**Background**

An operator of trimming and drilling machines for plastic and aluminium panels builds, runs and repairs its own equipment. It needs a ball screw linear actuator, lying flat, to carry a tool head along the panel. The maker will build 800 a year. It has a general shop for sawing, milling, turning, grinding and sheet metal, and buys in castings, extrusions, mouldings, heat treatment and plating.

**Goals**

- Stroke 1,250 mm at 230 mm/s.
- Payload 110 kg, with tipping moments up to 250 N m about any one axis, thrust included.
- Continuous thrust 1,050 N.
- Return to a position within 0.02 mm.
- Survive an overrun into the end at full speed.
- Grease without removing a cover; change the belt or coupling with hand tools, on the machine.
- Selling price with motor near 2,400 euros.

**Constraints**

- The machine's bay is 1,650 mm long, and the seat on its bed is 150 mm wide. Parts may overhang the seat, to 210 mm from the centre line on one side and 100 mm on the other.
- Table top at most 95 mm above the bed; mass at most 35 kg.
- Bed: M8 threads in two rows 135 mm apart, ten pairs at 150 mm pitch and one pair 50 mm further; two 8 mm dowels, 1,200 mm apart and 55 mm off centre.
- Tool head: two rows 135 mm apart, each with M8 screws 40 and 65 mm either side of an 8 mm dowel.
- Motor, from the operator's stock: 750 W, 200 V servo without brake, 2.39 N m rated, 7.2 N m peak, 3,000 rpm; 80 mm flange, 70 mm pilot, 90 mm bolt circle, 19 x 40 mm keyed shaft, 112 mm long.
- Controller: home and two limit signals, 24 V NPN, on four-pole M8 plugs.
- Dust and light chips fall on the actuator during two-shift work.

# The design

Positions are x from the drive end of the base, y from the screw's centre line and z from the bed.

### What the loads ask

The payload weighs 110 x 9.81 = 1,080 N. Peak motor thrust acts at the table, 49 mm above the screw, so it tips the carriage with 3,840 N x 0.049 m = 188 N m. That lies inside the 250 N m allowed. The speed, the thrust and the given motor together settle the screw.

### Screw: whip against thrust

At the far end of travel the screw spans 1,351 mm between its fixed bearings and the nut.

| Screw | Speed needed | First whirl | Rated thrust | Verdict |
|---|---|---|---|---|
| 20 x 5 | 2,760 rpm | about 1,755 rpm | 2,570 N | whips |
| 16 x 10 | 1,380 rpm | about 1,345 rpm | 1,280 N | whips |
| 20 x 20 | 690 rpm | about 1,755 rpm | 640 N | too weak |
| **20 x 10** | 1,380 rpm | about 1,755 rpm | 1,280 N | chosen |

Rated thrust is 2π x 2.39 x 0.95 x 0.9 / 0.01 = 1,280 N, with 95% for a belt and 90% for the screw. The root of about 17 mm buckles at 2.05π²EI/L² = 9,400 N, 2.4 times the peak thrust. A rolled C7 screw serves the price. Its nut has no backlash, because repeatability matters here more than absolute lead.

With the nut's flange on the slider's end face, the span would be 1,385 mm and the first whirl 1,670 rpm. The screw would run at 83% of that, above the usual 80%. So the flange sits 34 mm deep in the slider, in a milled pocket: over 1,351 mm the whirl rises to 1,670 x (1,385 / 1,351)² = 1,755 rpm, of which 1,380 rpm is 79%. With the carriage at home, the span from the nut to the far bearing is 1,333 mm, shorter still.

The pocket leaves 7 mm of steel beside the return bores and 10 mm above. The strip guides' screws stand outside it, 35 mm from the centre line. At this depth the nut's oil hole lies level with the grease riser, so one short drilling joins them.

### Fitting the bay

Stroke, overtravel, slider, bumpers and bosses add up to a 1,480 mm base. A motor in line with the screw makes the whole about 1,720 mm long, too much for the bay. Folded beside the base and driven by a belt, it gives 1,582 mm.

Two 24-tooth pulleys and a 400 mm belt of 5 mm pitch give 1:1 at 140 mm centres. A 375 mm belt would bring the motor, when slid in to slacken it, within about 2 mm of the base and over a belt cover screw. Peak belt pull is 7.2 / 0.0191 = 377 N, to be confirmed against the belt's rating.

### Guiding inside 150 mm

Two bought profile rails with four blocks would do, but they take a large share of the price and need a machined seat. Instead, a hardened 10 x 6 mm raceway is pressed into each inner wall of the base. The steel slider carries the matching tracks and return bores. Both raceways are ground after pressing, in one set-up, so the extrusion's own errors drop out.

Each side has 23 loaded 5 mm balls at 5.2 mm pitch. The slider's tracks are crowned over their last 10 mm, so I count only the 19 balls a side between the crowns. At 250 N m in pitch the outermost of these takes 250,000 x 46.8 / 30,830 = 380 N. Adding 1,080 / 38 = 28 N of weight and dividing by cos 45° gives about 577 N. A ball dents the track at 1,900 N, so the static safety is about 3.3.

Slider and table are one piece of case-hardened steel, which leaves no joint between tracks and payload. The base is aluminium: its 4.8 million mm³ weigh 13 kg, and in steel would weigh 38 kg, over the limit for the whole actuator.

### Keeping dust out of a moving slot

Bellows folded to a tenth of the stroke would add 125 mm at each end and overfill the bay. A fixed stainless strip, 116 x 0.3 mm, closes the top and is held down by magnets. It rises 10 mm through the carriage over two acetal guides, and four rollers lay it down again. Bent to a 100 mm radius it sees 190,000 x 0.3 / 200 = 285 MPa, which suits hard spring stainless.

### Holding the screw, and stopping

A matched 7202 pair in the drive block takes the thrust. A 6002 floats in the far block, so the screw can grow. When the carriage is pushed away from the motor, peak thrust loads the drive block's four M6 screws with 960 N each on average, or 48 MPa. The retainer's four M4 screws carry the same, at 109 MPa.

The ground nut seat sets the screw's axis. Both end blocks stand 0.5 mm off the bed and float until the carriage has been run up to them. They are then bolted and dowelled, so a block returns to its place after a bearing change.

Two urethane bumpers at each end meet the slider 5 mm past the stroke. An overrun at peak thrust squeezes them an estimated 7.6 mm; a metal stop follows at 8 mm.

### Pieces and how they are made

| Pieces | Material | Process and what it asks |
|---|---|---|
| Base | 6063-T6 | extruded: grooves and slot run full length; milled, drilled, anodised |
| Raceways | 100Cr6 | bar, grooved, hardened, ground; 2 mm short at each end for growth |
| Slider with table | 16MnCr5 | milled, case-hardened, ground, nickel plated |
| End blocks, motor plate, belt cover | 6061-T6 | milled from plate, anodised |
| Tension block | 6061-T6 | sawn from bar, drilled, tapped |
| Pulleys, pulley flanges | 6061-T6 | turned; pulleys toothed and keyed |
| Bearing retainer, spacer | C45 | turned, blackened |
| Nut plate | S235 | laser-cut, tapped, zinc plated |
| Sensor brackets | DC01 | laser-cut, bent, tapped, zinc plated |
| Turnarounds, return guides, strip guides | acetal | moulded: draft, even walls |
| Roller frames / ramp caps | PA6-GF30 / ABS | moulded |
| Rollers / roller pins | acetal / stainless 303 | turned |
| Carriage cover, port plate, flag, strip clamps | stainless 304 | laser-cut; cover bent |
| Dust strip / ball retainers | stainless 301 | cut from coil / bent wire |

At 800 a year the base uses about 1,200 m of extrusion, enough to carry a die, and the same section serves other strokes. The small plastic pieces come two or four to a product, which pays for simple moulds.

Bought: motor, screw with nut, bearings, belt, balls, magnets, bumpers, sensors, sockets, nipples and fasteners.

### Leads

No cable moves. Three slotted sensors stand on brackets along one side. Their leads run in clips along the base's side recess, each to its own M8 socket on the drive block. The limits trip 2 mm past the stroke, before the bumpers. The drive's leads plug into the motor. A wire bonds the base to the motor's frame, since anodising insulates it.

### Assembly and service

1. Press in and grind the raceways; fit magnets and sensors.
2. Load the slider with balls, fit screw and nut, and run it in from the far end.
3. Fit both end blocks with their bearings, align, bolt and dowel.
4. Fit motor plate, motor, pulleys and belt; tension with the grub screw, clamp, and close the box.
5. Fit sockets and leads, strip guides, strip, roller frames and the cover with its caps.

For a new belt, the cover draws off 35 mm toward the drive end, where the bay can leave 68 mm. The motor then slides in 10 mm. Nipples on both sides of the carriage feed the tracks, and one also feeds the nut.

### Check against the brief

| Target | Verdict |
|---|---|
| Stroke 1,250 mm | met |
| 230 mm/s | to be tested; at the far end it runs at 79% of first whirl, under the usual 80% only if the bought screw's root is at least 16.7 mm |
| 110 kg, 250 N m | met at rest, static safety about 3.3; for life see below |
| Thrust 1,050 N | 1,280 N before drag; met if seals, strip and nut preload take under 230 N, to be measured |
| Within 0.02 mm | open: each kelvin lengthens the screw by 1,351 x 0.000012 = 0.016 mm; its warming must be worked out, and corrected in the controller or by a scale, then tested |
| Overrun | to be tested; only 0.4 mm before metal, so longer bumpers if it strikes; the screw's load, with the inertia of screw and rotor, must first be set against its 9,400 N |
| Length 1,650 mm | met, 1,582 mm |
| Seat 150 mm | met, 150 mm |
| Overhang 210 / 100 mm | met, 188 / 88 mm without mating plugs |
| Table height 95 mm | met, 82 mm |
| Mass 35 kg | met, about 28 kg |
| Bed, tool head, motor, signals | met: both pairs of rows 135 mm apart, bed dowels 1,200 mm, tool screws at 40 and 65 mm, motor pilot 70 mm and bolt circle 90 mm, three NPN sensors on M8; the far limit's bracket must be slid aside to reach one bed bolt |
| Greasing and belt change in place | greasing met, the nipples stand outside the cover; the belt needs 35 mm free at the drive end, which the operator must confirm |
| Dust, two-shift life | to be tested, once the rating life of guide, screw and bearings is worked out from the operator's duty |
| Price 2,400 euros | not costed, which must be done before release; served by the rolled screw, pressed-in raceways and one extrusion |

I accept these weak spots:

- A 25 mm screw would whip less, but its larger nut needs a deeper base.
- The raceways are ground in their base, so a worn pair means a new base assembly, which is a dear repair.
- The belt box is as high as the table, so a tool plate that overhangs toward it must be stepped up; the operator has yet to agree.
- The encoder sits on the motor and doesn't see stretch in belt or screw, so the 0.02 mm stays open.
- Without a brake, the actuator works lying down only.

design.py (build123d, millimetres) builds the pieces and their assembly, and ends with product, the parts list, where each made piece names the folder of its shop programs. Its other words: bodies: what moves as one, the first standing still; joins: how the copies of a body hold; joints: a tree, each at 0 in the pose drawn; flexible: thin and springy; stops: copies that meet at the end of a range; couples: gears, screws, belts and cables; cables: drawn only; order: each copy with the way it comes from, and how far; show: about six seconds of the product at work; stands: false if it is held, hung or bolted down; mounted: what a wall, door or bench holds; bends: pressed aside as the other moves; in_place: wound, tied or threaded where it sits; carries: the load of its use; yearly: how many are made in a year; spec: the ratings, loads, sizes and flows of such a product; drives: what moves each axis; tools: tool points with their payload; unit: two parts of one bought reducer or screw; tolerances: datums, sizes and fits that matter, by piece. Part 1 of 3:

FILE: design.py
"""Ball screw linear module: 150 mm body, 20 x 10 screw, 1250 mm stroke, 750 W motor folded beside it."""

from math import acos, atan2, copysign, cos, degrees, pi, radians, sin, sqrt, tan

from build123d import *


# x runs along the stroke from the drive end of the base; the motor lies at -y. Heights count from the base's underside.
STROKE, OVERTRAVEL, HOME = 1250, 5, 105
LEAD_IN, EDGE_BREAK, REAM_STOCK, REAM_SHORT = 0.5, 0.3, 0.2, 0.6
TAP_DRILL = {3: 2.5, 4: 3.3, 6: 5, 8: 6.8, 10: 9}
PITCH = {3: 0.5, 4: 0.7, 6: 1, 8: 1.25, 10: 1}  # M10 is the fine thread of a pipe plug
THREAD = {3: 8, 4: 12, 6: 15, 8: 13}  # depth of blind threads
DRILLED = {size: depth + 2 * PITCH[size] for size, depth in THREAD.items()}
SHORT_THREAD = 6  # M3 for the strip guides and the cover: two diameters in steel
CLEAR = {3: 3.4, 4: 4.5, 6: 6.6, 8: 9}
M6_HEAD_BORE, M6_HEAD_SINK = 11, 6.5

# Base
BASE_L, BASE_W, SHOULDER_Z, SHOULDER_EDGE = 1480, 150, 41, 1
WALL_W, WALL_Z = 118, 61.5
RECESS_Z, WALL_GROOVE_Z, RECESS_DEPTH = (13.5, 29), (43.5, 51), 1
SLOT_Z, SLOT_MOUTH, SLOT_LIP, SLOT_H, SLOT_DEPTH = 56, 3.4, 1.7, 5.8, 4  # T-slot for ISO 4032 M3 nuts
OPENING_W, CHANNEL_W, FLOOR_W, FLOOR_Z, CHANNEL_Z, LIP_Z = 90, 100, 76, 9, (21, 44), 46
RELIEF_W, RELIEF_DEPTH = 70, 1  # underside
MAGNET_Y, MAGNET_W, MAGNET_T, MAGNET_GROOVE = 49, 5, 1.5, (5.4, 1.6)
NOTCH_W, NOTCH_Z, NOTCH_FIRST, NOTCH_PITCH, NOTCH_LAST_GAP, ROWS = 14, 29, 25, 150, 50, 135  # for M8 cap screws
NOTCH_X = [NOTCH_FIRST + k * NOTCH_PITCH for k in range(10)]
NOTCH_X.append(NOTCH_X[-1] + NOTCH_LAST_GAP)
BED_DOWELS, BED_DOWEL_D, BED_DOWEL_DEPTH = [(100, -55), (1300, -55)], 8, 8
END_SCREWS = [(s * y, z) for s in (1, -1) for y, z in ((55, 12), (51.5, 48.5))]
END_DOWELS, END_DOWEL_D, END_DOWEL_L = [(67, 12), (-67, 12)], 5, 24
END_DOWEL_DEPTH, END_DOWEL_SLIP = 13, 0.02  # reamed so far in base and block; a block slips off its dowels for service
DOWEL_DEPTH, DOWEL_PRESS, DOWEL_PLAY = 6.5, 0.03, 0.2  # tight in one piece and free in the other

# Guide: one loop of balls on each side
AXIS_Z = 33
BALL_D, BALL_Y, LOOP_R, BALL_WAY_D = 5, 49.5, 5, 6  # the balls are graded at assembly to leave no play
ROW_BALLS, ROW_PITCH, TURN_ANGLES = 23, 5.2, (28, 90, 152)
BALLS, LOOP_Y = 2 * (ROW_BALLS + len(TURN_ANGLES)), BALL_Y - LOOP_R
# Gothic arch: two arcs of 0.53 ball diameters, which touch the ball at 45 degrees. A ball dents it at 1900 N (ISO 14728-2).
ARCH_R, ROOT_D, SLIDER_ROOT, RAIL_ROOT = 2.65, 2, 3.7, 4.4  # the roots count from the balls' line
ARCH_OFFSET = (ARCH_R - BALL_D / 2) / sqrt(2)
ENTRY, ENTRY_L, CROWN, CROWN_L = 0.7, 3, 0.02, 10  # a track's mouth is wider than the turn; the crown takes the load up gradually
RAIL_H, RAIL_T, RAIL_PRESS, RAIL_END_GAP = 10, 6, 0.04, 2  # short of both end blocks, as the bar grows in hardening
TURN_L, TURN_H, TURN_WALL, TURN_BOSS_D, TURN_SCREW_Z, TURN_CORNER = 12, 10.6, 1.7, 6.6, 6.8, 6.5
TURN_SPIGOT, TURN_SEAT = (5.05, 1.5), (5.2, 1.8)  # diameter and length: two spigots line the turn up with track and return bore
SCOOP_D, SCOOP_FROM = 4.2, 4
RETURN_R, RETURN_H, RETURN_PLAY = 4.2, 7.6, 0.05
GATE_Y, GATE_ROOM = 2.5, (1.5, 2, 0.6)  # a pocket in the turnaround takes the stub of the return guide's gate, whichever way up it goes in
WIRE_D, WIRE_GAP, WIRE_BEND_R, WIRE_X, WIRE_TIP, WIRE_PRESS = 1.2, 0.2, 2.4, 9.7, 2.5, 0.09  # the ball retainer lies in the raceway's root
WIRE_HOLE_L, WIRE_NOTCH = 1.4, (3.6, 1.4)  # the hole is oval, for the scatter in the wire's length; the notch takes its bend
WIRE_Y = (BALL_D + WIRE_D) / 2 + WIRE_GAP

# Slider and ball nut (SFS2010, DIN 69051 flange)
SLIDER_L, SLIDER_W, NECK_W, KEEL_W, SLIDER_Z, BAND_H, SLIDER_ROOT_R = 120, 98, 87, 46, (11, 62.5), 21, 1
NUT_D, NUT_L, NUT_FLANGE_D, NUT_FLANGE_T, NUT_FLATS, NUT_PCD = 36, 50, 58, 10, 44, 47
NUT_SEAT_L, NUT_PLAY, SCREW_WAY_D = 52, 0.03, 24  # the seat is ground parallel to the tracks, and sets the screw's axis
NUT_SINK, NUT_GAP, NUT_CORNER = 34, 0.5, 4  # the flange lies in a pocket at the slider's far end, which shortens the free screw
NUT_FACE = SLIDER_L / 2 - NUT_SINK
NUT_SCREWS = [(NUT_PCD / 2 * cos(radians(a)), AXIS_Z + NUT_PCD / 2 * sin(radians(a))) for a in (45, 135, 225, 315)]
GREASE_D, GREASE_Y, GREASE_NUT_X, GREASE_NUT_Z, NIPPLE_THREAD = 4.5, 30, 0, 48, 9
RISER_PLUG, RISER_TOP, PLUG_L = 10, 66.5, {6: 6, 10: 8}  # DIN 906 M10 x 1 closes each riser
FEED_D = 1.5  # from the track's root across the return bore into the riser; too small to catch a ball

# Table, formed on top of the slider, and its cover
TABLE_L, TABLE_W, TABLE_Z, HOOD_L, SHEET_T, PAD_RISE = 149, 148, 82, 150, 0.8, 0.8
SEAT_Z = TABLE_Z - PAD_RISE - SHEET_T
PAD_Y, PAD_GAP = 60, (13, 27)
FOLD_ROOM_R, FOLD_ROOM_DEPTH = 5, 1  # room for the inside of the cover's folds
PAYLOAD_X, PAYLOAD_DOWEL_D, PAYLOAD_DOWEL_DEPTH = (-65, -40, 40, 65), 8, 7  # M8, and 8 H7 in the middle
PAYLOAD_DOWEL_DRILL = 7.6  # the dowel holes are ground to size and pitch after the quench
STRIP_WAY_W, BRIDGE_L, BRIDGE_Z, DECK_Z, DECK_R = 118, 76, 71, 65.5, 10.5
LEDGE_L, LEDGE_Y, LEDGE_Z, LEDGE_R, FRAME_SCREW = 9.5, 68, 68.5, 3.2, (80.5, 64)
SKIRT_L, SKIRT_Z, COVER_PLAY, COVER_RELIEF, COVER_LIP_W, COVER_LIP_Z = 146, 61.2, 0.4, 1.5, 116, 72.2
PORT_Z, PORT_L, PORT_H, PORT_T, PORT_SCREW_X = 67.5, 29, 12, 1, 10
PORT_RELIEF = 2  # the cover's screws stretch over this length before their threads begin
FLAG_L, FLAG_T, FLAG_Z = 24, 1.5, 53
CAP_L, CAP_TIP_W, CAP_TIP_R, CAP_Z, CAP_ROOT_Z, CAP_TIP_Z, CAP_EDGE_R = 45, 120, 10, 65.5, 79, 71.5, 1
CAP_WALL, CAP_SCREW_Y, CAP_SCREW_Z, CAP_BOSS, CAP_PILOT_D, CAP_PILOT_L = 2, 28, 75.2, (11, 6.4), 2.3, 9.3
DRAFT = 1.5

# Dust strip and what guides it
STRIP_W = 116
STRIP_T = 0.3
STRIP_LIFT, STRIP_R, STRIP_SLOPE = 10, 100, 16  # the wave that travels with the carriage
ROLLER_X, ROLLER_Y, ROLLER_D, ROLLER_L, ROLLER_BORE, PIN_D, PIN_L = 106, 48, 8, 12.4, 3.1, 3, 24
PIN_GROOVE, PIN_GROOVE_AT, E_CLIP = (1.9, 0.55), 10.1, (4.5, 0.5, 1.64)  # DIN 6799, 1.9: outside, thickness, mouth
ROLLER_PRESS = 0.03  # the rollers bear on the strip
ROLLER_Z = WALL_Z + STRIP_T + ROLLER_D / 2 - ROLLER_PRESS
STRIP_ARC = (2 * STRIP_R + STRIP_T) * sin(radians(STRIP_SLOPE)), (2 * STRIP_R + STRIP_T) * (1 - cos(radians(STRIP_SLOPE)))
STRIP_FLANK = (STRIP_LIFT - STRIP_ARC[1]) / sin(radians(STRIP_SLOPE))
CREST_X, CREST_Z = ROLLER_X - STRIP_ARC[0] - STRIP_FLANK * cos(radians(STRIP_SLOPE)), WALL_Z + STRIP_LIFT
GUIDE_X, GUIDE_W, GUIDE_WALL, GUIDE_RIBS = (40, 65), 108, 2, (-17, 0, 17)
GUIDE_SCREW, GUIDE_BOSS_D, GUIDE_BOSS_Z, GUIDE_WELL_D = (52.5, 35), 10, 56, 6  # two bosses locate each guide, outside the nut's pocket
FRAME_X, FRAME_T, FRAME_WAIST_T, FORK_W, CHEEK_T, CHEEK_Z, CHEEK_TIP, CHEEK_FROM = (77, 84), 3.5, 2.5, 20, 3.5, 63, 3.2, 6
CHEEK_HEEL = 2  # a cheek rises from just behind its pin, as the springy strip leaves the roller at a slope
CLAMP_L, CLAMP_W, CLAMP_T, CLAMP_PITCH, CLAMP_INSET = 114, 12, 1.5, 74, 6.5

# End blocks
FAR_T, DRIVE_T = 13, 39
SLOT_END_L, SLOT_END_DEPTH, SLOT_END_R = 6, 5, 2.2  # the base's T-slots run out in open pockets
BLOCK_LIFT = 0.5  # room over the bed, in which a block is set to the screw before it is dowelled
BUMPER_D, BUMPER_L, BUMPER_STUD, BUMPERS = 15, 20, 10, [(32, 52), (-32, 52)]
# Two bumpers give about 1240 N/mm: an overrun at full speed, load and peak thrust squeezes them 7.6, just short of the metal stop.
BOSS_ROOM, BUMPER_SQUEEZE = 30, 8  # from the slider to the boss and to the stop, as it touches the bumpers
BUMPER_SEAT, STOP_L = BOSS_ROOM - BUMPER_L, BOSS_ROOM - BUMPER_SQUEEZE
BUMPER_SEAT_Z, NUT_ROOM_W, NUT_ROOM_R, STOP_W, STOP_Z = 44.5, 48, 7.5, 33, 56
DRIVE_BOSS = HOME - OVERTRAVEL - SLIDER_L / 2 - BOSS_ROOM
FAR_BOSS = BASE_L - (HOME + STROKE + OVERTRAVEL + SLIDER_L / 2 + BOSS_ROOM)
BOSS_W, BOSS_Z, BOSS_R = 82, (12, 60), 6
DRIVE_SCREW_SINK = 11
EAR_T, EAR_Y, EAR_Z, SOCKETS = 8, 88, 35, [(80.5, z) for z in (6.8, 17.8, 28.8)]  # one socket for each sensor
SOCKET_D, SOCKET_NOSE, SOCKET_SHELL = 8, 16, (10, 22)

# Screw and its bearings
SCREW_D, LEAD, JOURNAL_D, PULLEY_SEAT_D = 20, 10, 15, 12
FIXED_BEARING, FLOATING_BEARING = (15, 35, 11), (15, 32, 9)  # 7202 and 6002: bore, outside, width
FIXED_SINK, FIXED_SHOULDER_D, FLOATING_BORE_L, FLOAT, END_CAP_T, END_CAP_PRESS = 2, 29, 24, 1, 7, 0.25
RETAINER_D, RETAINER_T, RETAINER_GAP, RETAINER_PCD, SPIGOT_PLAY = 56, 5, 0.7, 46, 0.05
SPACER_D, SPACER_L, LOCK_NUT_D, LOCK_NUT_T = 21, 8, 25, 8
CIRCLIP_GROOVE, CIRCLIP_T, JOURNAL_TAIL = (14.3, 1.1), 1, 3.5  # DIN 471, 15
FIXED_X = -DRIVE_T + FIXED_SINK
FLOATING_X = BASE_L + FAR_T - FLOATING_BORE_L + FLOAT
RETAINER_SCREWS = [(RETAINER_PCD / 2 * cos(radians(a)), RETAINER_PCD / 2 * sin(radians(a))) for a in (45, 135, 225, 315)]

# Belt box
BOX_Y, BOX_Z, BOX_EDGE, BOX_DEPTH = (-181.5, 43.5), (2, 82), 3, 40
PLATE_T, PLATE_PAD_T, PLATE_PAD_Y = 10, 16, -93
PLATE_X = -DRIVE_T - PLATE_T
PLATE_SCREWS, PLATE_DOWEL, PLATE_DOWEL_L = [(y, AXIS_Z + z) for y in (32, -32) for z in (14, -14)], (-64, AXIS_Z), 12
BOX_WALL, BOX_SCREW_WALL, BOX_WIDE_TO, BOX_POCKET_R = 3, 8, -90, 7.5
BOX_RIM_WALL, BOX_RIM_R, BOX_RIM_DEPTH = 2, 5.5, 7  # round the nut plate
BOX_SCREWS, BOX_DOWELS, BOX_DOWEL_D, BOX_DOWEL_L = [(-84, 6), (-84, 78), (-22, 78), (22, 78)], [(34, 6), (-55, 78)], 3, 10

# Belt stage, HTD 5M
BELT_PITCH, BELT_TEETH, BELT_W, BELT_BACK, BELT_TOOTH_H, BELT_TOOTH_R, BELT_X = 5, 80, 15, 1.7, 2.05, 1.5, -65
TEETH, PITCH_LINE, GROOVE_R, GROOVE_DEPTH, TIP_R = 24, 0.57, 1.6, 2.2, 0.5  # the HTD groove as one arc between two tip radii
PULLEY_R = round(TEETH * BELT_PITCH / (2 * pi) - PITCH_LINE, 2)
GROOVE_AT, CENTRES = PULLEY_R - GROOVE_DEPTH + GROOVE_R, (BELT_TEETH - TEETH) * BELT_PITCH / 2
TEETH_W, RIM_D, RIM_T, HUB_D, HUB_L, RING_T, RING_BORE, RING_PRESS, SET_SCREW_L = 17, 44, 1.5, 38, 9, 2, 30, 0.08, 6
SCREW_KEY, MOTOR_KEY, KEY_L = (4, 2.5, 1.8), (6, 3.5, 2.8), 25  # DIN 6885: width, depth in the shaft, depth in the hub
SCREW_KEY_X, MOTOR_KEY_X = -70.5, -58
TENSION_IN, TENSION_OUT = 10, 1.5  # with the motor slid in, the belt passes over a pulley's flange
NUT_PLATE_T, NUT_PLATE_R, PULLEY_WAY_D = 6, 5, 50
JACK_AT, JACK_SIZE, JACK_SCREW_PITCH, JACK_SCREW_L = (-85, 40), (8, 14, 28), 18, 20

# Motor: 750 W servo, 80 flange, 70 pilot, 90 bolt circle, 19 shaft
MOTOR_W, MOTOR_FLANGE_T, MOTOR_BODY_L, MOTOR_L, MOTOR_CORNER = 80, 8, 93, 112, 6
MOTOR_FLUTE = [(40, 25), (30, 26), (26, 30), (25, 40)]  # one corner of the body
MOTOR_REAR_FLUTE = [(40, 17), (36, 18), (30, 26), (26, 30), (18, 36), (17, 40)]  # and of the encoder's housing
TIE_SCREW, TIE_HEAD = (37, 21.7), (5.5, 3, 2.5)  # four heads on the step between them: diameter, height, key
MOTOR_PILOT_D, MOTOR_PILOT_L, MOTOR_PCD, MOTOR_SHAFT_D, MOTOR_SHAFT_L = 70, 3, 90, 19, 40
MOTOR_CONNECTORS = [((69, -11), (18, 28, 4), (9, 17, 4.5)), ((98, 13), (24, 26, 3), (15, 20, 5.5))]  # power, encoder: place, base, hood
HOOD_WALL, HOOD_CATCH = 0.7, (3, 0.8, 2.5)  # both mouths look to the motor's rear
POWER_PIN, POWER_PITCH, POWER_CELL, EARTH_AHEAD = (1.5, 3.5), 4, (6, 3.2), 1  # 13 A contacts, each in a cell of its own
POWER_POLES = [(k - 1.5) * POWER_PITCH for k in range(4)]  # earth, U, V, W
ENCODER_PIN, ENCODER_POLES, ENCODER_PITCH, ENCODER_DEPTH = (0.6, 5), (5, 2), (3, 2), 7
CORE_D, ENCODER_LEAD_D, LEAD_WAY_L = 1.8, 4, 12
MOTOR_LEADS = [([(-3, y) for y in POWER_POLES], CORE_D + 0.2), ([(-4, 0)], ENCODER_LEAD_D + 1)]  # under each hood: places, hole
EARTH_BASE, EARTH_MOTOR, LUG_T, LUG_L, BOND_D = (88, 7), (68, -17), 0.8, 12, 2.6  # M4 earth screws behind the motor
MOTOR_X, MOTOR_Z = PLATE_X + PLATE_PAD_T, sum(BOX_Z) / 2
MOTOR_Y = -sqrt(CENTRES**2 - (MOTOR_Z - AXIS_Z) ** 2)
BOLT_SQUARE = MOTOR_PCD / sqrt(2)
MOTOR_BOLTS = [(MOTOR_Y + a * BOLT_SQUARE / 2, MOTOR_Z + b * BOLT_SQUARE / 2) for a in (1, -1) for b in (1, -1)]

# Sensors: EE-SX674 pattern
SENSOR_Y, SENSOR_W, SENSOR_H, SENSOR_SLOT, SENSOR_PRONG, SENSOR_BODY, SENSOR_TAB = (BASE_W + FLAG_T) / 2, 13.6, 15, 5, 7, (12, 6.2), (10, 3)
SENSOR_HOLE, PLUG_SIZE, TERMINAL = (6.5, 3.5), (16, 13, 5), (6, 0.8, 0.4, 2.54)
BRACKET_L, BRACKET_T, BRACKET_Y, BRACKET_Z, BRACKET_HOLE_X = 54, 3, 83, (42, 60), 23
BRACKET_SHIFT, LIMIT_GAP = BRACKET_HOLE_X - SENSOR_HOLE[0], 2
# Beam and the way the plug points: far limit; home and near limit
SENSORS = [(HOME + STROKE + FLAG_L / 2 + LIMIT_GAP, 1), (HOME + FLAG_L / 2, 1), (HOME - FLAG_L / 2 - LIMIT_GAP, -1)]
LEAD_D, LEAD_Y, LEAD_Z, CLIP_X, CLIP_L = 2.8, 76.6, (19, 22, 25), (20, 100, 340, 580, 820, 1060, 1300), 14

# Worked out from the sizes above
GUIDE_SCREWS = [(a * GUIDE_SCREW[0], b * GUIDE_SCREW[1]) for a in (1, -1) for b in (1, -1)]
FRAME_SCREWS = [(a * FRAME_SCREW[0], b * FRAME_SCREW[1]) for a in (1, -1) for b in (1, -1)]
TURN_SCREWS = [(a * LOOP_Y, AXIS_Z + b * TURN_SCREW_Z) for a in (1, -1) for b in (1, -1)]
PAYLOAD_DOWELS = [(0, s * ROWS / 2) for s in (1, -1)]
PORT_SCREWS = [(PORT_SCREW_X, PORT_Z), (-PORT_SCREW_X, PORT_Z)]
BAND_Z = (AXIS_Z - BAND_H / 2, AXIS_Z + BAND_H / 2)
GREASE_DRILLING = TABLE_W / 2 - GREASE_Y + 1
RETURN_BORES = [(s * (LOOP_Y - LOOP_R), AXIS_Z) for s in (1, -1)]
FEED_L = BALL_Y - SLIDER_ROOT - GREASE_Y - TAP_DRILL[RISER_PLUG] / 2 + FEED_D
RAIL_X = (RAIL_END_GAP, BASE_L - RAIL_END_GAP)
CLAMP_X = (CLAMP_INSET - DRIVE_T, BASE_L + FAR_T - CLAMP_INSET)
STRIP_ENDS = (CLAMP_X[0] - CLAMP_W / 2, CLAMP_X[1] + CLAMP_W / 2)
CLAMP_SCREWS = [(x, s * CLAMP_PITCH / 2) for x in CLAMP_X for s in (1, -1)]
SLOT_TRAVEL, SLOT_SHIFT = TENSION_IN + TENSION_OUT, (TENSION_IN - TENSION_OUT) / 2
PILOT_SLOT_W, PILOT_SLOT_DEPTH = MOTOR_PILOT_D + 0.2, MOTOR_PILOT_L + 0.5
JACK_SCREWS = [(JACK_AT[0], JACK_AT[1] + s * JACK_SCREW_PITCH / 2) for s in (1, -1)]
# Limits in y and z of the cover's room: round the nut plate, round the motor's pulley, and between the screw walls
BOX_RIM_ROOM = ((BOX_Y[0] + BOX_RIM_WALL, BOX_WIDE_TO), (BOX_Z[0] + BOX_RIM_WALL, BOX_Z[1] - BOX_RIM_WALL))
BOX_ROOMS = [((BOX_Y[0] + BOX_WALL, BOX_WIDE_TO), (BOX_Z[0] + BOX_WALL, BOX_Z[1] - BOX_WALL)),
             ((MOTOR_Y, BOX_Y[1] - BOX_WALL), (BOX_Z[0] + BOX_SCREW_WALL, BOX_Z[1] - BOX_SCREW_WALL))]
SET_SCREW_Z = -TEETH_W / 2 - RIM_T - HUB_L / 2
SCREW_TIP_X = BELT_X - TEETH_W / 2 - RIM_T - HUB_L
SCREW_STEP_X = BELT_X + TEETH_W / 2 + RING_T
LOCK_NUT_X = FIXED_X - SPACER_L
CIRCLIP_X = FLOATING_X + FLOATING_BEARING[2]

UP = (Align.CENTER, Align.CENTER, Align.MIN)
DOWN = (Align.CENTER, Align.CENTER, Align.MAX)


def across(x, way=1):
    """A face square to the stroke that looks along way; its sketch axes are y and z if way is 1."""
    return Plane(origin=(x, 0, 0), x_dir=(0, 1, 0), z_dir=(way, 0, 0))


def on_end(x, way, places):
    """Places (y, z) on the end face at x that looks along way."""
    return [Location(Plane(origin=(x, y, z), x_dir=(0, 1, 0), z_dir=(way, 0, 0))) for y, z in places]


def on_side(y, places):
    """Places (x, z) on the side face at y, looking outward."""
    return [Location(Plane(origin=(x, y, z), x_dir=(1, 0, 0), z_dir=(0, y, 0))) for x, z in places]


def on_top(z, places):
    return [Location((x, y, z)) for x, y in places]


def underneath(z, places):
    return [Location((x, y, z), (180, 0, 0)) for x, y in places]


def mirrored(half):
    """A closed outline from its half at +y."""
    return [*half, *[(-y, z) for y, z in reversed(half)]]


def span(x, y, z, mode=Mode.ADD):
    """A box between two limits on each axis."""
    with Locations((sum(x) / 2, sum(y) / 2, sum(z) / 2)):
        Box(abs(x[1] - x[0]), abs(y[1] - y[0]), abs(z[1] - z[0]), mode=mode)


def bore(places, d, depth, lead_in=0):
    with Locations(*places):
        Cylinder(d / 2, depth, align=DOWN, mode=Mode.SUBTRACT)
        if lead_in:
            Cone(d / 2, d / 2 + lead_in, lead_in, align=DOWN, mode=Mode.SUBTRACT)


def drilled(places, d, depth):
    """With the drill's point."""
    bore(places, d, depth)
    with Locations(*[place * Pos(0, 0, -depth) for place in places]):
        Cone(0, d / 2, d / 2 / tan(radians(59)), align=DOWN, mode=Mode.SUBTRACT)


def tapped(places, size, depth=None):
    """Blind metric threads, drilled deeper than they are tapped."""
    depth = depth or THREAD[size]
    bore(places, size, depth)
    bore(places, TAP_DRILL[size], depth + 2 * PITCH[size])


def reamed(places, d, depth, under=0):
    """Blind holes, H7 or so much under size, drilled a little deeper than they are reamed."""
    bore(places, d - under, depth, LEAD_IN)
    bore(places, d - REAM_STOCK, depth + REAM_SHORT)


def turned(outline):
    """Revolves an outline of (radius, z) about z."""
    with BuildSketch(Plane.XZ) as section:
        Polygon(*outline, align=None)
    revolve(section.sketch, Axis.Z)


def ring_outline(inside, outside, length, edge):
    a, b = inside / 2, outside / 2
    return [(a + edge, 0), (b - edge, 0), (b, edge), (b, length - edge), (b - edge, length), (a + edge, length), (a, length - edge), (a, edge)]


# ---------------------------------------------------------------- base and guide
def base_section(underside=0, rail_seat=(RAIL_H, RAIL_T)):
    """The extrusion's outline in y and z."""
    side, wall, lip, inner = BASE_W / 2, WALL_W / 2, WALL_W / 2 - SLOT_LIP, CHANNEL_W / 2
    seat_z, seat_y = (AXIS_Z - rail_seat[0] / 2, AXIS_Z + rail_seat[0] / 2), inner + rail_seat[1]
    mouth = (RAIL_H - rail_seat[0]) / 2 + LEAD_IN
    magnet_y, magnet_z = (MAGNET_Y + MAGNET_GROOVE[0] / 2, MAGNET_Y - MAGNET_GROOVE[0] / 2), WALL_Z - MAGNET_GROOVE[1]
    return mirrored([
        (RELIEF_W / 2, RELIEF_DEPTH), (RELIEF_W / 2, underside), (side, underside),
        (side, RECESS_Z[0]), (side - RECESS_DEPTH, RECESS_Z[0]), (side - RECESS_DEPTH, RECESS_Z[1]), (side, RECESS_Z[1]),
        (side, SHOULDER_Z - SHOULDER_EDGE), (side - SHOULDER_EDGE, SHOULDER_Z), (wall, SHOULDER_Z),
        (wall, WALL_GROOVE_Z[0]), (wall - RECESS_DEPTH, WALL_GROOVE_Z[0]), (wall - RECESS_DEPTH, WALL_GROOVE_Z[1]), (wall, WALL_GROOVE_Z[1]),
        (wall, SLOT_Z - SLOT_MOUTH / 2), (lip, SLOT_Z - SLOT_MOUTH / 2), (lip, SLOT_Z - SLOT_H / 2), (lip - SLOT_DEPTH, SLOT_Z - SLOT_H / 2),
        (lip - SLOT_DEPTH, SLOT_Z + SLOT_H / 2), (lip, SLOT_Z + SLOT_H / 2), (lip, SLOT_Z + SLOT_MOUTH / 2), (wall, SLOT_Z + SLOT_MOUTH / 2),
        (wall, WALL_Z - LEAD_IN), (wall - LEAD_IN, WALL_Z),
        (magnet_y[0], WALL_Z), (magnet_y[0], magnet_z), (magnet_y[1], magnet_z), (magnet_y[1], WALL_Z),
        (OPENING_W / 2, WALL_Z), (OPENING_W / 2, LIP_Z), (inner, CHANNEL_Z[1]),
        (inner, seat_z[1] + mouth), (inner + mouth, seat_z[1]), (seat_y, seat_z[1]), (seat_y, seat_z[0]), (inner + mouth, seat_z[0]), (inner, seat_z[0] - mouth),
        (inner, CHANNEL_Z[0]), (FLOOR_W / 2, FLOOR_Z)])


def make_base():
    bolts = [(x, s * ROWS / 2) for x in NOTCH_X for s in (1, -1)]
    with BuildPart() as base:
        with BuildSketch(across(0)):
            Polygon(*base_section(), align=None)
        extrude(amount=BASE_L)
        with BuildSketch(Plane.XY.offset(NOTCH_Z)):
            with Locations(*[(x, y + NOTCH_W / 2 * y / abs(y)) for x, y in bolts]):
                SlotCenterToCenter(NOTCH_W, NOTCH_W, rotation=90)
        extrude(amount=SHOULDER_Z - NOTCH_Z, mode=Mode.SUBTRACT)
        bore(on_top(NOTCH_Z, bolts), CLEAR[8], NOTCH_Z)
        reamed(underneath(0, BED_DOWELS), BED_DOWEL_D, BED_DOWEL_DEPTH)
        tapped(on_side(-BASE_W / 2, [EARTH_BASE]), 4)
        for x, way in ((0, -1), (BASE_L, 1)):
            tapped(on_end(x, way, END_SCREWS), 6)
            bore(on_end(x, way, END_DOWELS), END_DOWEL_D - DOWEL_PRESS, END_DOWEL_DEPTH)
    return base.part


def rail_stations():
    """Places along the track, and how much wider it is there. The slider is run in at the far end."""
    return [(RAIL_X[0], 0), (RAIL_X[1] - ENTRY_L, 0), (RAIL_X[1], ENTRY)]


def slider_stations():
    half = [(SLIDER_L / 2 - CROWN_L, 0), (SLIDER_L / 2 - ENTRY_L, CROWN), (SLIDER_L / 2, ENTRY)]
    return [*[(-x, wider) for x, wider in reversed(half)], *half]


def track(stations, root):
    """A gothic-arch groove that deepens toward +y from the balls' line, relieved at its root."""
    start, stop = stations[0][0], stations[-1][0]
    centre = Plane((0, -ARCH_OFFSET, -ARCH_OFFSET))
    with BuildPart() as groove:
        with BuildSketch(centre):
            Polygon((stop, 0), *[(x, ARCH_R + wider) for x, wider in reversed(stations)], (start, 0), align=None)
        revolve(axis=Axis(centre.origin, centre.x_dir))
        split(bisect_by=Plane.XY)
        mirror(about=Plane.XY)
        with BuildSketch(across(start)):
            SlotOverall(2 * root, ROOT_D)
        extrude(amount=stop - start)
    return groove.part


def make_raceway():
    """Its origin lies on the line of the loaded balls."""
    face = CHANNEL_W / 2 - BALL_Y
    with BuildPart() as rail:
        span(RAIL_X, (face, face + RAIL_T), (-(RAIL_H + RAIL_PRESS) / 2, (RAIL_H + RAIL_PRESS) / 2))
        chamfer(rail.edges().filter_by(Axis.X).group_by(Axis.Y)[-1], LEAD_IN)
        add(track(rail_stations(), RAIL_ROOT), mode=Mode.SUBTRACT)
    return rail.part


def wire_hole(length=WIRE_TIP + WIRE_Y):
    """Grips one leg of the ball retainer, which stops on its floor."""
    with BuildPart() as hole:
        with BuildSketch(Plane((WIRE_X, LOOP_R - WIRE_TIP, 0), x_dir=(1, 0, 0), z_dir=(0, 1, 0))):
            SlotOverall(WIRE_HOLE_L, WIRE_D - WIRE_PRESS)
        extrude(amount=length)
    return hole.part


def return_guide_seat():
    length, width, depth = GATE_ROOM
    half = RETURN_H / 2 + RETURN_PLAY
    with BuildPart() as seat:
        Cylinder(RETURN_R + RETURN_PLAY, 2 * half)
        for s in (1, -1):
            span((0, length), (s * GATE_Y - width / 2, s * GATE_Y + width / 2), (0, s * (half + depth)))
    return seat.part


def make_turnaround():
    """Turns the balls from the track into the return bore. Its origin is the middle of the turn."""
    back = LOOP_R + BALL_WAY_D / 2 + TURN_WALL
    bosses, hole = [(0, TURN_SCREW_Z), (0, -TURN_SCREW_Z)], CLEAR[3] / 2 - 0.1
    with BuildPart() as cap:
        with BuildSketch(across(0)):
            with Locations(((LOOP_R - back) / 2, 0)):
                Rectangle(LOOP_R + back, TURN_H)
            SlotCenterToCenter(2 * TURN_SCREW_Z, TURN_BOSS_D, rotation=90)
        extrude(amount=TURN_L, taper=1)
        with BuildSketch():
            Polygon((TURN_L - TURN_CORNER, -back), (TURN_L, -back), (TURN_L, TURN_CORNER - back), align=None)
        extrude(amount=TURN_H, both=True, mode=Mode.SUBTRACT)
        with Locations(*on_end(SCOOP_FROM, 1, [(LOOP_R, 0)])):  # scoop that reaches into the raceway
            Cone(SCOOP_D / 2, SCOOP_D / 2 - 0.1, TURN_L - SCOOP_FROM, align=UP)
        Torus(LOOP_R, BALL_WAY_D / 2, mode=Mode.SUBTRACT)
        add(return_guide_seat(), mode=Mode.SUBTRACT)
        with Locations(*on_end(0, 1, bosses)):
            Cylinder(TURN_SPIGOT[0] / 2, TURN_SPIGOT[1], align=DOWN)
        chamfer(cap.edges().group_by(Axis.X)[0], EDGE_BREAK)
        with Locations(*on_end(0, 1, bosses)):
            Cylinder(hole, TURN_SPIGOT[1], align=DOWN, mode=Mode.SUBTRACT)
            Cone(hole, CLEAR[3] / 2 + 0.05, TURN_L, align=UP, mode=Mode.SUBTRACT)
        span((TURN_L - WIRE_NOTCH[0], TURN_L), (LOOP_R + WIRE_Y - WIRE_BEND_R, LOOP_R + WIRE_Y), (-WIRE_NOTCH[1] / 2, WIRE_NOTCH[1] / 2), Mode.SUBTRACT)
        add(wire_hole(), mode=Mode.SUBTRACT)
    return cap.part


def make_ball_retainer():
    """Keeps the loaded balls in the slider's track while it is out of the base. Its origin lies on their line."""
    leg = SLIDER_L / 2 + WIRE_X
    with BuildPart() as wire:
        with BuildLine():
            FilletPolyline((-leg, -WIRE_TIP), (-leg, WIRE_Y), (leg, WIRE_Y), (leg, -WIRE_TIP), radius=WIRE_BEND_R)
        with BuildSketch(Plane((-leg, -WIRE_TIP, 0), z_dir=(0, 1, 0))):
            Circle(WIRE_D / 2)
        sweep()
    return wire.part


def make_return_guide():
    """The inner wall of the turn: half a spool."""
    with BuildPart() as spool:
        Cylinder(RETURN_R, RETURN_H, rotation=(0, 0, 180))
        Torus(LOOP_R, BALL_WAY_D / 2, rotation=(0, 0, 180), mode=Mode.SUBTRACT)
        split(bisect_by=Plane.YZ)
    return spool.part


def round_turn(angle):
    """On the far turn's centre line, from the track at 0 to the return bore at 180."""
    return SLIDER_L / 2 + LOOP_R * sin(radians(angle)), LOOP_Y + LOOP_R * cos(radians(angle))


def ball_places():
    """Centres (x, y) round the loop at +y: track, far turn, return bore, near turn."""
    half = [((k - (ROW_BALLS - 1) / 2) * ROW_PITCH, BALL_Y) for k in range(ROW_BALLS)] + [round_turn(a) for a in TURN_ANGLES]
    return half + [(-x, 2 * LOOP_Y - y) for x, y in half]


# ---------------------------------------------------------------- carriage
def table_top():
    """Two lands for the payload, and between them the way for the strip."""
    low, end, side = SLIDER_Z[1], TABLE_L / 2, TABLE_W / 2
    with BuildPart() as table:
        with BuildSketch(Plane.XY.offset(low)) as plan:
            Rectangle(TABLE_L, TABLE_W)
            with GridLocations(0, LEDGE_Y + STRIP_WAY_W / 2, 1, 2):
                Rectangle(TABLE_L + 2 * LEDGE_L, LEDGE_Y - STRIP_WAY_W / 2)
            fillet([v for v in plan.vertices() if abs(v.X) < end + 1 and abs(v.Y) < side - 1], LEDGE_R)
        extrude(amount=LEDGE_Z - low)
        span((-end, end), (-side, side), (LEDGE_Z, SEAT_Z))
        for s in (1, -1):
            for x in ((-end, -PAD_GAP[1]), (-PAD_GAP[0], PAD_GAP[0]), (PAD_GAP[1], end)):
                span(x, (s * PAD_Y, s * side), (SEAT_Z, TABLE_Z))
        with BuildSketch(Plane.XY.offset(SEAT_Z)):
            with GridLocations(sum(PAD_GAP), TABLE_W + 2 * FOLD_ROOM_R, 2, 2):
                RectangleRounded(PAD_GAP[1] - PAD_GAP[0], 4 * FOLD_ROOM_R, FOLD_ROOM_R)
        extrude(amount=-FOLD_ROOM_DEPTH, mode=Mode.SUBTRACT)
        with BuildSketch(Plane.XY.offset(DECK_Z)):
            with GridLocations(BRIDGE_L + TABLE_L, 0, 2, 1):
                RectangleRounded(TABLE_L, STRIP_WAY_W, DECK_R)
        extrude(amount=SEAT_Z - DECK_Z, mode=Mode.SUBTRACT)
        span((-end, end), (-STRIP_WAY_W / 2, STRIP_WAY_W / 2), (BRIDGE_Z, SEAT_Z), Mode.SUBTRACT)
    return table.part


def grease_ways():
    """Mouth, plug size and depth. A riser, wide enough for a deburring tool, leads from each nipple down to its feed hole; a drilling across the near one feeds the nut too."""
    to_nut = on_side(-NECK_W / 2, [(GREASE_NUT_X, GREASE_NUT_Z)])[0], 6, NECK_W / 2 - 5
    risers = [(place, RISER_PLUG, RISER_TOP - BAND_Z[0]) for place in underneath(BAND_Z[0], [(0, GREASE_Y), (0, -GREASE_Y)])]
    return [to_nut, *risers]


def plug_thread(size):
    return PLUG_L[size] + 1.5 * PITCH[size]


def make_slider():
    (low, high), end, neck = SLIDER_Z, SLIDER_L / 2, NECK_W / 2
    with BuildPart() as slider:
        with BuildSketch(across(0)) as section:
            Polygon(*mirrored([(KEEL_W / 2, low), (KEEL_W / 2, BAND_Z[0]), (SLIDER_W / 2, BAND_Z[0]), (SLIDER_W / 2, BAND_Z[1]), (neck, BAND_Z[1]),
                               (neck, high), (SLIDER_W / 2, high), (SLIDER_W / 2, DECK_Z)]), align=None)
            fillet([v for v in section.vertices() if abs(v.X) < neck + 1 and v.Y > low + 1], SLIDER_ROOT_R)
        extrude(amount=end, both=True)
        add(table_top())
        groove = track(slider_stations(), SLIDER_ROOT)
        with Locations(Location((0, BALL_Y, AXIS_Z), (180, 0, 0)), (0, -BALL_Y, AXIS_Z)):
            add(groove, mode=Mode.SUBTRACT)
        bore(on_end(end, 1, [(0, AXIS_Z)]), SCREW_WAY_D, SLIDER_L)
        with BuildSketch(across(NUT_FACE)) as pocket:  # for the nut's flange; the keel ends where it begins
            with Locations((0, AXIS_Z)):
                Circle(NUT_FLANGE_D / 2 + NUT_GAP)
                Rectangle(NUT_FLANGE_D + 4 * NUT_GAP, NUT_FLATS + 2 * NUT_GAP, mode=Mode.INTERSECT)
            fillet([v for v in pocket.vertices() if v.Y > AXIS_Z + NUT_FLATS / 2], NUT_CORNER)
            with Locations((0, AXIS_Z)):
                Rectangle(KEEL_W + 2 * NUT_GAP, AXIS_Z, align=(Align.CENTER, Align.MAX))
        extrude(amount=NUT_SINK, mode=Mode.SUBTRACT)
        bore(on_end(NUT_FACE, 1, [(0, AXIS_Z)]), NUT_D + NUT_PLAY, NUT_SEAT_L, LEAD_IN)
        tapped(on_end(NUT_FACE, 1, NUT_SCREWS), 6)
        tapped(on_top(TABLE_Z, [(x, s * ROWS / 2) for x in PAYLOAD_X for s in (1, -1)]), 8)
        bore(on_top(TABLE_Z, PAYLOAD_DOWELS), PAYLOAD_DOWEL_D, PAYLOAD_DOWEL_DEPTH, LEAD_IN)
        bore(on_top(TABLE_Z, PAYLOAD_DOWELS), PAYLOAD_DOWEL_DRILL, PAYLOAD_DOWEL_DEPTH + REAM_SHORT)
        bore(on_top(DECK_Z, GUIDE_SCREWS), GUIDE_BOSS_D, DECK_Z - GUIDE_BOSS_Z)
        tapped(on_top(GUIDE_BOSS_Z, GUIDE_SCREWS), 3, SHORT_THREAD)
        bore(on_top(LEDGE_Z, FRAME_SCREWS), 3, LEDGE_Z - high)
        for s in (1, -1):
            bore(on_end(s * end, s, RETURN_BORES), BALL_WAY_D, end, EDGE_BREAK)
            bore(on_end(s * end, s, TURN_SCREWS), *TURN_SEAT)
            tapped(on_end(s * (end - TURN_SEAT[1]), s, TURN_SCREWS), 3)
            bore(on_side(s * BALL_Y, [(0, AXIS_Z)]), FEED_D, SLIDER_ROOT + FEED_L)
            drilled(on_side(s * TABLE_W / 2, PORT_SCREWS), CLEAR[3], PORT_RELIEF)
            tapped(on_side(s * (TABLE_W / 2 - PORT_RELIEF), PORT_SCREWS), 3, SHORT_THREAD)
            port = on_side(s * TABLE_W / 2, [(0, PORT_Z)])
            bore(port, 6, NIPPLE_THREAD)
            bore(port, TAP_DRILL[6], NIPPLE_THREAD + 2 * PITCH[6])
            drilled(port, GREASE_D, GREASE_DRILLING)
        for place, size, depth in grease_ways():
            bore([place], size, plug_thread(size))
            drilled([place], TAP_DRILL[size], depth)
    return slider.part


def channel_section(width, top, bottom):
    """Sheet folded down on both sides, with an inside radius of one thickness."""
    with BuildSketch() as section:
        for inset, mode in ((0, Mode.ADD), (SHEET_T, Mode.SUBTRACT)):
            with Locations((0, bottom)):
                RectangleRounded(width - 2 * inset, 2 * (top - inset - bottom), 2 * SHEET_T - inset, mode=mode)
        split(bisect_by=Plane.XZ.offset(-bottom), keep=Keep.BOTTOM)
    return section.sketch


def make_carriage_cover():
    top, end, side = SEAT_Z + SHEET_T, HOOD_L / 2, BASE_W / 2
    with BuildPart() as cover:
        extrude(across(0) * channel_section(BASE_W, top, SKIRT_Z), SKIRT_L / 2, both=True)
        for s in (1, -1):  # windows for the pads run through the folds
            for x in ((-end, COVER_PLAY - PAD_GAP[1]), (-PAD_GAP[0] - COVER_PLAY, PAD_GAP[0] + COVER_PLAY), (PAD_GAP[1] - COVER_PLAY, end)):
                span(x, (s * (PAD_Y - COVER_PLAY), s * side), (SEAT_Z - SHEET_T - COVER_RELIEF, top), Mode.SUBTRACT)
        extrude(Plane.XZ * channel_section(HOOD_L, top, COVER_LIP_Z), COVER_LIP_W / 2, both=True)
        for s in (1, -1):
            bore(on_end(s * end, s, [(CAP_SCREW_Y, CAP_SCREW_Z), (-CAP_SCREW_Y, CAP_SCREW_Z)]), CLEAR[3], SHEET_T)
            bore(on_side(s * side, PORT_SCREWS), CLEAR[3], SHEET_T)
            bore(on_side(s * side, [(0, PORT_Z)]), CLEAR[6], SHEET_T)
    return cover.part


def cap_body(inset):
    """The ramp, or with an inset the room under it, drawn on past its root."""
    root, tip = HOOD_L / 2, HOOD_L / 2 + CAP_L
    spread, fall = (TABLE_W - CAP_TIP_W) / 2 / CAP_L, (CAP_ROOT_Z - CAP_TIP_Z) / CAP_L
    with BuildPart() as body:
        with BuildSketch(Plane.XY.offset(CAP_Z)) as plan:
            Polygon((root - 6, -TABLE_W / 2 - 6 * spread), (tip, -CAP_TIP_W / 2), (tip, CAP_TIP_W / 2), (root - 6, TABLE_W / 2 + 6 * spread), align=None)
            fillet(plan.vertices().group_by(Axis.X)[-1], CAP_TIP_R)
            if inset:
                offset(amount=-inset)
        extrude(amount=TABLE_Z - CAP_Z, taper=DRAFT)
        split(bisect_by=Plane((root, 0, CAP_ROOT_Z - inset), z_dir=(fall, 0, 1)), keep=Keep.BOTTOM)
        slope = body.faces().sort_by(Axis.Z)[-1]
        fillet(slope.edges().sort_by(Axis.X)[1:], CAP_EDGE_R)
    return body.part


def make_ramp_cap():
    root = HOOD_L / 2
    screws = [(CAP_SCREW_Y, CAP_SCREW_Z), (-CAP_SCREW_Y, CAP_SCREW_Z)]
    with BuildPart() as cap:
        add(cap_body(0))
        add(cap_body(CAP_WALL), mode=Mode.SUBTRACT)
        with BuildSketch(Plane.XY.offset(CAP_SCREW_Z - CAP_BOSS[1] / 2)):
            with Locations(*[(root, y) for y, z in screws]):
                RectangleRounded(2 * CAP_BOSS[0], CAP_BOSS[1], 2)
        extrude(amount=CAP_BOSS[1], taper=-DRAFT)
        add(cap_body(0), mode=Mode.INTERSECT)
        split(bisect_by=Plane.YZ.offset(root))
        bore(on_end(root, -1, screws), CAP_PILOT_D, CAP_PILOT_L)
    return cap.part


def port_holes():
    with Locations((PORT_SCREW_X, 0), (-PORT_SCREW_X, 0)):
        Circle(CLEAR[3] / 2, mode=Mode.SUBTRACT)
    Circle(CLEAR[6] / 2, mode=Mode.SUBTRACT)


def make_port_plate():
    with BuildPart() as plate:
        with BuildSketch():
            RectangleRounded(PORT_L, PORT_H, 1)
            port_holes()
        extrude(amount=PORT_T)
    return plate.part


def make_sensor_flag():
    with BuildPart() as flag:
        with BuildSketch():
            RectangleRounded(PORT_L, PORT_H, 1)
            RectangleRounded(FLAG_L, PORT_Z - FLAG_Z, 1, align=(Align.CENTER, Align.MIN))
            port_holes()
        extrude(amount=FLAG_T)
    return flag.part


# ---------------------------------------------------------------- dust strip
def make_dust_strip():
    """As it lies at home. It is flat when free."""
    start, stop = STRIP_ENDS
    with BuildPart() as strip:
        with BuildSketch(Plane.XZ):
            with BuildLine():
                for rise in (0, STRIP_T):
                    Line((HOME - CREST_X, CREST_Z + rise), (HOME + CREST_X, CREST_Z + rise))
                    for way, end in ((-1, start), (1, stop)):
                        over = JernArc((HOME + way * CREST_X, CREST_Z + rise), (way, 0), STRIP_R + rise, -way * STRIP_SLOPE)
                        flank = Line(over @ 1, over @ 1 + (over % 1) * STRIP_FLANK)
                        under = JernArc(flank @ 1, flank % 1, STRIP_R + STRIP_T - rise, way * STRIP_SLOPE)
                        Line(under @ 1, (end, WALL_Z + rise))
                for end in (start, stop):
                    Line((end, WALL_Z), (end, WALL_Z + STRIP_T))
            make_face()
        extrude(amount=STRIP_W / 2, both=True)
        bore(on_top(WALL_Z + STRIP_T, CLAMP_SCREWS), CLEAR[4], STRIP_T)
    return strip.part


def make_strip_clamp():
    with BuildPart() as clamp:
        with BuildSketch():
            RectangleRounded(CLAMP_W, CLAMP_L, 1)
            with GridLocations(0, CLAMP_PITCH, 1, 2):
                Circle(CLEAR[3] / 2, mode=Mode.SUBTRACT)
        extrude(amount=CLAMP_T)
    return clamp.part


def under_strip(inset):
    """All that lies beneath the strip's crest, lowered by inset."""
    with BuildPart() as room:
        with BuildSketch(Plane.XZ):
            with Locations((CREST_X, CREST_Z - STRIP_R)):
                Circle(STRIP_R - inset)
                Rectangle(CREST_X, STRIP_R - inset, align=(Align.MAX, Align.MIN))
        extrude(amount=STRIP_W / 2, both=True)
    return room.part


def guide_body(inset):
    with BuildPart() as body:
        with BuildSketch(Plane.XY.offset(DECK_Z)):
            with Locations((sum(GUIDE_X) / 2, 0)):
                RectangleRounded(GUIDE_X[1] - GUIDE_X[0] - 2 * inset, GUIDE_W - 2 * inset, 3.5 - inset)
        extrude(amount=STRIP_LIFT, taper=DRAFT)
        add(under_strip(inset), mode=Mode.INTERSECT)
        rim = [edge for edge in body.edges() if edge.bounding_box().min.Z > DECK_Z + 0.5 and not (edge.length > GUIDE_W / 2 and abs(edge.center().X - CREST_X) < 0.01)]
        fillet(rim, 0.6)
    return body.part


def make_strip_guide():
    screws = [(GUIDE_SCREW[0], s * GUIDE_SCREW[1]) for s in (1, -1)]
    boss, taper = GUIDE_BOSS_D / 2 - 0.05, tan(radians(1))
    with BuildPart() as guide:
        add(guide_body(0))
        add(guide_body(GUIDE_WALL), mode=Mode.SUBTRACT)
        with BuildSketch(Plane.XY.offset(DECK_Z)):
            with Locations(*[(sum(GUIDE_X) / 2, y) for y in GUIDE_RIBS]):
                Rectangle(GUIDE_X[1] - GUIDE_X[0] - GUIDE_WALL, GUIDE_WALL / 2)
            with Locations(*screws):
                Circle(boss)
        extrude(amount=STRIP_LIFT, taper=-DRAFT)
        add(guide_body(0), mode=Mode.INTERSECT)
        with Locations(*on_top(GUIDE_BOSS_Z, screws)):
            Cone(boss - (DECK_Z - GUIDE_BOSS_Z) * taper, boss, DECK_Z - GUIDE_BOSS_Z, align=UP)
        with Locations(*on_top(GUIDE_BOSS_Z + GUIDE_WALL, screws)):
            Cone(GUIDE_WELL_D / 2, GUIDE_WELL_D / 2 + (CREST_Z - GUIDE_BOSS_Z) * taper, CREST_Z - GUIDE_BOSS_Z, align=UP, mode=Mode.SUBTRACT)
        bore(underneath(GUIDE_BOSS_Z, screws), CLEAR[3], GUIDE_WALL)
    return guide.part

def make_roller_frame():
    tip, knee = ROLLER_X + CHEEK_TIP, ROLLER_X - CHEEK_FROM
    top, waist = LEDGE_Z + FRAME_T, ROLLER_Y - FORK_W / 2 - CHEEK_T
    cheeks = [s * ROLLER_Y + k * (FORK_W - CHEEK_T) / 2 for s in (1, -1) for k in (1, -1)]
    with BuildPart() as frame:
        with BuildSketch(Plane.XY.offset(LEDGE_Z)):
            with Locations((sum(FRAME_X) / 2, 0)):
                RectangleRounded(FRAME_X[1] - FRAME_X[0], 2 * LEDGE_Y, 1.5)
        extrude(amount=FRAME_T, taper=DRAFT)
        for start, width, taper, mode in ((FRAME_X[0], FORK_W, DRAFT, Mode.ADD), (knee, FORK_W - 2 * CHEEK_T, -DRAFT, Mode.SUBTRACT)):
            with BuildSketch(Plane.XY.offset(LEDGE_Z)):
                with Locations((start, ROLLER_Y), (start, -ROLLER_Y)):
                    Rectangle(tip - start, width, align=(Align.MIN, Align.CENTER))
            extrude(amount=FRAME_T, taper=taper, mode=mode)
        span(FRAME_X, (-waist, waist), (LEDGE_Z + FRAME_WAIST_T, top), Mode.SUBTRACT)  # under the cap's bosses
        with BuildSketch(Plane((0, 0, LEDGE_Z), x_dir=(1, 0, 0), z_dir=(0, 0, -1))):
            with Locations(*[(FRAME_X[1], y) for y in cheeks]):
                Rectangle(tip - FRAME_X[1], CHEEK_T, align=(Align.MIN, Align.CENTER))
        extrude(amount=LEDGE_Z - CHEEK_Z, taper=DRAFT)
        with BuildSketch(Plane.XZ):  # clear of the strip below and of the cap above
            Polygon((FRAME_X[1], LEDGE_Z), (FRAME_X[1], CHEEK_Z), (ROLLER_X - CHEEK_HEEL, CHEEK_Z), align=None)
            Polygon((knee, top), (tip, top - FRAME_T / 2), (tip, top), align=None)
        extrude(amount=LEDGE_Y, both=True, mode=Mode.SUBTRACT)
        bore(on_top(top, [(FRAME_SCREW[0], s * FRAME_SCREW[1]) for s in (1, -1)]), CLEAR[3], FRAME_T)
        for s in (1, -1):
            bore(on_side(s * (ROLLER_Y + FORK_W / 2), [(ROLLER_X, ROLLER_Z)]), ROLLER_BORE, FORK_W)
    return frame.part


def make_roller():
    with BuildPart() as roller:
        turned(ring_outline(ROLLER_BORE, ROLLER_D, ROLLER_L, EDGE_BREAK))
    return roller.part


def make_roller_pin():
    r, root, end = PIN_D / 2, PIN_GROOVE[0] / 2, PIN_L / 2
    groove = (PIN_GROOVE_AT, PIN_GROOVE_AT + PIN_GROOVE[1])
    half = [(0, end), (r - EDGE_BREAK, end), (r, end - EDGE_BREAK), (r, groove[1]), (root, groove[1]), (root, groove[0]), (r, groove[0])]
    with BuildPart() as pin:
        turned([*half, *[(radius, -z) for radius, z in reversed(half)]])
    return pin.part


# ---------------------------------------------------------------- end blocks
def block_outline():
    side, wall = BASE_W / 2, WALL_W / 2
    return mirrored([(side, BLOCK_LIFT), (side, SHOULDER_Z), (wall, SHOULDER_Z), (wall, WALL_Z)])


def end_block(thickness, boss, way, sink):
    """What both blocks share. The face on the base is x = 0, and the boss points along way."""
    with BuildPart() as block:
        with BuildSketch(across(0)):
            Polygon(*block_outline(), align=None)
        extrude(amount=thickness, dir=(-way, 0, 0))
        with BuildSketch(across(0)):
            with Locations((0, sum(BOSS_Z) / 2)):
                RectangleRounded(BOSS_W, BOSS_Z[1] - BOSS_Z[0], BOSS_R)
        extrude(amount=boss + BUMPER_SEAT, dir=(way, 0, 0))
        with BuildSketch(across(way * boss)):  # room for the turnarounds and round the screw, between and under the bumpers' seats
            with Locations((0, BUMPER_SEAT_Z)):
                Rectangle(BASE_W, BUMPER_SEAT_Z, align=(Align.CENTER, Align.MAX))
            with Locations((0, STOP_Z)):
                RectangleRounded(NUT_ROOM_W, STOP_Z, NUT_ROOM_R, align=(Align.CENTER, Align.MAX))
        extrude(amount=BUMPER_SEAT, dir=(way, 0, 0), mode=Mode.SUBTRACT)
        span((way * boss, way * (boss + STOP_L)), (-STOP_W / 2, STOP_W / 2), (STOP_Z, BOSS_Z[1]))  # the stop meets the slider above the nut's pocket
        with BuildSketch(across(0)):
            with Locations((WALL_W / 2, SLOT_Z), (-WALL_W / 2, SLOT_Z)):
                RectangleRounded(2 * SLOT_END_DEPTH, SLOT_H, SLOT_END_R)
        extrude(amount=SLOT_END_L, dir=(-way, 0, 0), mode=Mode.SUBTRACT)
        bore(on_end(-way * thickness, -way, END_SCREWS), CLEAR[6], thickness)
        bore(on_end(-way * thickness, -way, END_SCREWS), M6_HEAD_BORE, sink)
        dowels = on_end(-way * thickness, -way, END_DOWELS)
        bore(dowels, END_DOWEL_D + END_DOWEL_SLIP, thickness, LEAD_IN)
        if thickness > END_DOWEL_DEPTH:
            drilled(dowels, CLEAR[6], thickness - END_DOWEL_DEPTH)
        tapped(on_end(way * (boss + BUMPER_SEAT), way, BUMPERS), 4)
        tapped(on_top(WALL_Z, [(way * (CLAMP_INSET - thickness), s * CLAMP_PITCH / 2) for s in (1, -1)]), 3)
    return block.part


def make_drive_block():
    axis = on_end(-DRIVE_T, -1, [(0, AXIS_Z)])
    with BuildPart() as block:
        add(end_block(DRIVE_T, DRIVE_BOSS, 1, DRIVE_SCREW_SINK))
        bore(axis, FIXED_SHOULDER_D, DRIVE_T + DRIVE_BOSS)
        bore(axis, FIXED_BEARING[1], FIXED_SINK + 2 * FIXED_BEARING[2], LEAD_IN)
        tapped(on_end(-DRIVE_T, -1, [(y, AXIS_Z + z) for y, z in RETAINER_SCREWS]), 4)
        tapped(on_end(-DRIVE_T, -1, PLATE_SCREWS), 6)
        reamed(on_end(-DRIVE_T, -1, [PLATE_DOWEL]), END_DOWEL_D, DOWEL_DEPTH, DOWEL_PRESS)
        span((-DRIVE_T, EAR_T - DRIVE_T), (BASE_W / 2, EAR_Y), (BLOCK_LIFT, EAR_Z))
        bore(on_end(-DRIVE_T, -1, SOCKETS), SOCKET_D, EAR_T)
    return block.part


def make_far_block():
    with BuildPart() as block:
        add(end_block(FAR_T, FAR_BOSS, -1, M6_HEAD_SINK))
        bore(on_end(FAR_T, 1, [(0, AXIS_Z)]), SCREW_WAY_D, FAR_T + FAR_BOSS)
        bore(on_end(FAR_T, 1, [(0, AXIS_Z)]), FLOATING_BEARING[1], FLOATING_BORE_L, LEAD_IN)
    return block.part


def retainer_outline():
    """z = 0 presses on the outer ring."""
    inside, spigot, flange = FIXED_SHOULDER_D / 2, (FIXED_BEARING[1] - SPIGOT_PLAY) / 2, (RETAINER_D - SPIGOT_PLAY) / 2
    step = FIXED_SINK + RETAINER_GAP
    top = step + RETAINER_T
    return [(inside, 0), (spigot - LEAD_IN, 0), (spigot, LEAD_IN), (spigot, step), (flange, step), (flange, top - LEAD_IN), (flange - LEAD_IN, top), (inside, top)]


def make_bearing_retainer():
    with BuildPart() as retainer:
        turned(retainer_outline())
        bore(underneath(0, RETAINER_SCREWS), CLEAR[4], 2 * RETAINER_T)
    return retainer.part


def make_spacer():
    with BuildPart() as spacer:
        turned(ring_outline(JOURNAL_D + SPIGOT_PLAY, SPACER_D, SPACER_L, EDGE_BREAK))
    return spacer.part


# ---------------------------------------------------------------- belt box
def box_outline():
    (y0, y1), (z0, z1), c = BOX_Y, BOX_Z, BOX_EDGE
    return [(y0 + c, z0), (y1 - c, z0), (y1, z0 + c), (y1, z1 - c), (y1 - c, z1), (y0 + c, z1), (y0, z1 - c), (y0, z0 + c)]


def make_motor_plate():
    """x = 0 is the face under the belt cover."""
    with BuildPart() as plate:
        with BuildSketch(across(0)):
            Polygon(*box_outline(), align=None)
        extrude(amount=PLATE_PAD_T)
        span((PLATE_T, PLATE_PAD_T), (PLATE_PAD_Y, BOX_Y[1]), BOX_Z, Mode.SUBTRACT)
        with BuildSketch(across(0)):
            with Locations((MOTOR_Y + SLOT_SHIFT, MOTOR_Z)):
                SlotCenterToCenter(SLOT_TRAVEL, PULLEY_WAY_D)
            with Locations(*[(y + SLOT_SHIFT, z) for y, z in MOTOR_BOLTS]):
                SlotCenterToCenter(SLOT_TRAVEL, CLEAR[6])
        extrude(amount=PLATE_PAD_T, mode=Mode.SUBTRACT)
        with BuildSketch(across(PLATE_PAD_T)):
            with Locations((MOTOR_Y + SLOT_SHIFT, MOTOR_Z)):
                SlotCenterToCenter(SLOT_TRAVEL, PILOT_SLOT_W)
        extrude(amount=-PILOT_SLOT_DEPTH, mode=Mode.SUBTRACT)
        extrude(across(PLATE_PAD_T) * Pos(MOTOR_Y + SLOT_SHIFT, MOTOR_Z) * pilot_mouth(), -LEAD_IN, taper=45, mode=Mode.SUBTRACT)
        bore(on_end(PLATE_T, 1, [(0, AXIS_Z)]), RETAINER_D, PLATE_T, LEAD_IN)
        bore(on_end(PLATE_T, 1, PLATE_SCREWS), CLEAR[6], PLATE_T)
        bore(on_end(PLATE_T, 1, BOX_SCREWS), CLEAR[4], PLATE_T)
        bore(on_end(PLATE_T, 1, JACK_SCREWS), 4, PLATE_T)
        bore(on_end(PLATE_T, 1, [PLATE_DOWEL]), END_DOWEL_D + DOWEL_PLAY, PLATE_T, EDGE_BREAK)
        bore(on_end(PLATE_T, 1, BOX_DOWELS), BOX_DOWEL_D - DOWEL_PRESS, PLATE_T, EDGE_BREAK)
    return plate.part


def pilot_mouth():
    with BuildSketch() as mouth:
        SlotCenterToCenter(SLOT_TRAVEL, PILOT_SLOT_W + 2 * LEAD_IN)
    return mouth.sketch
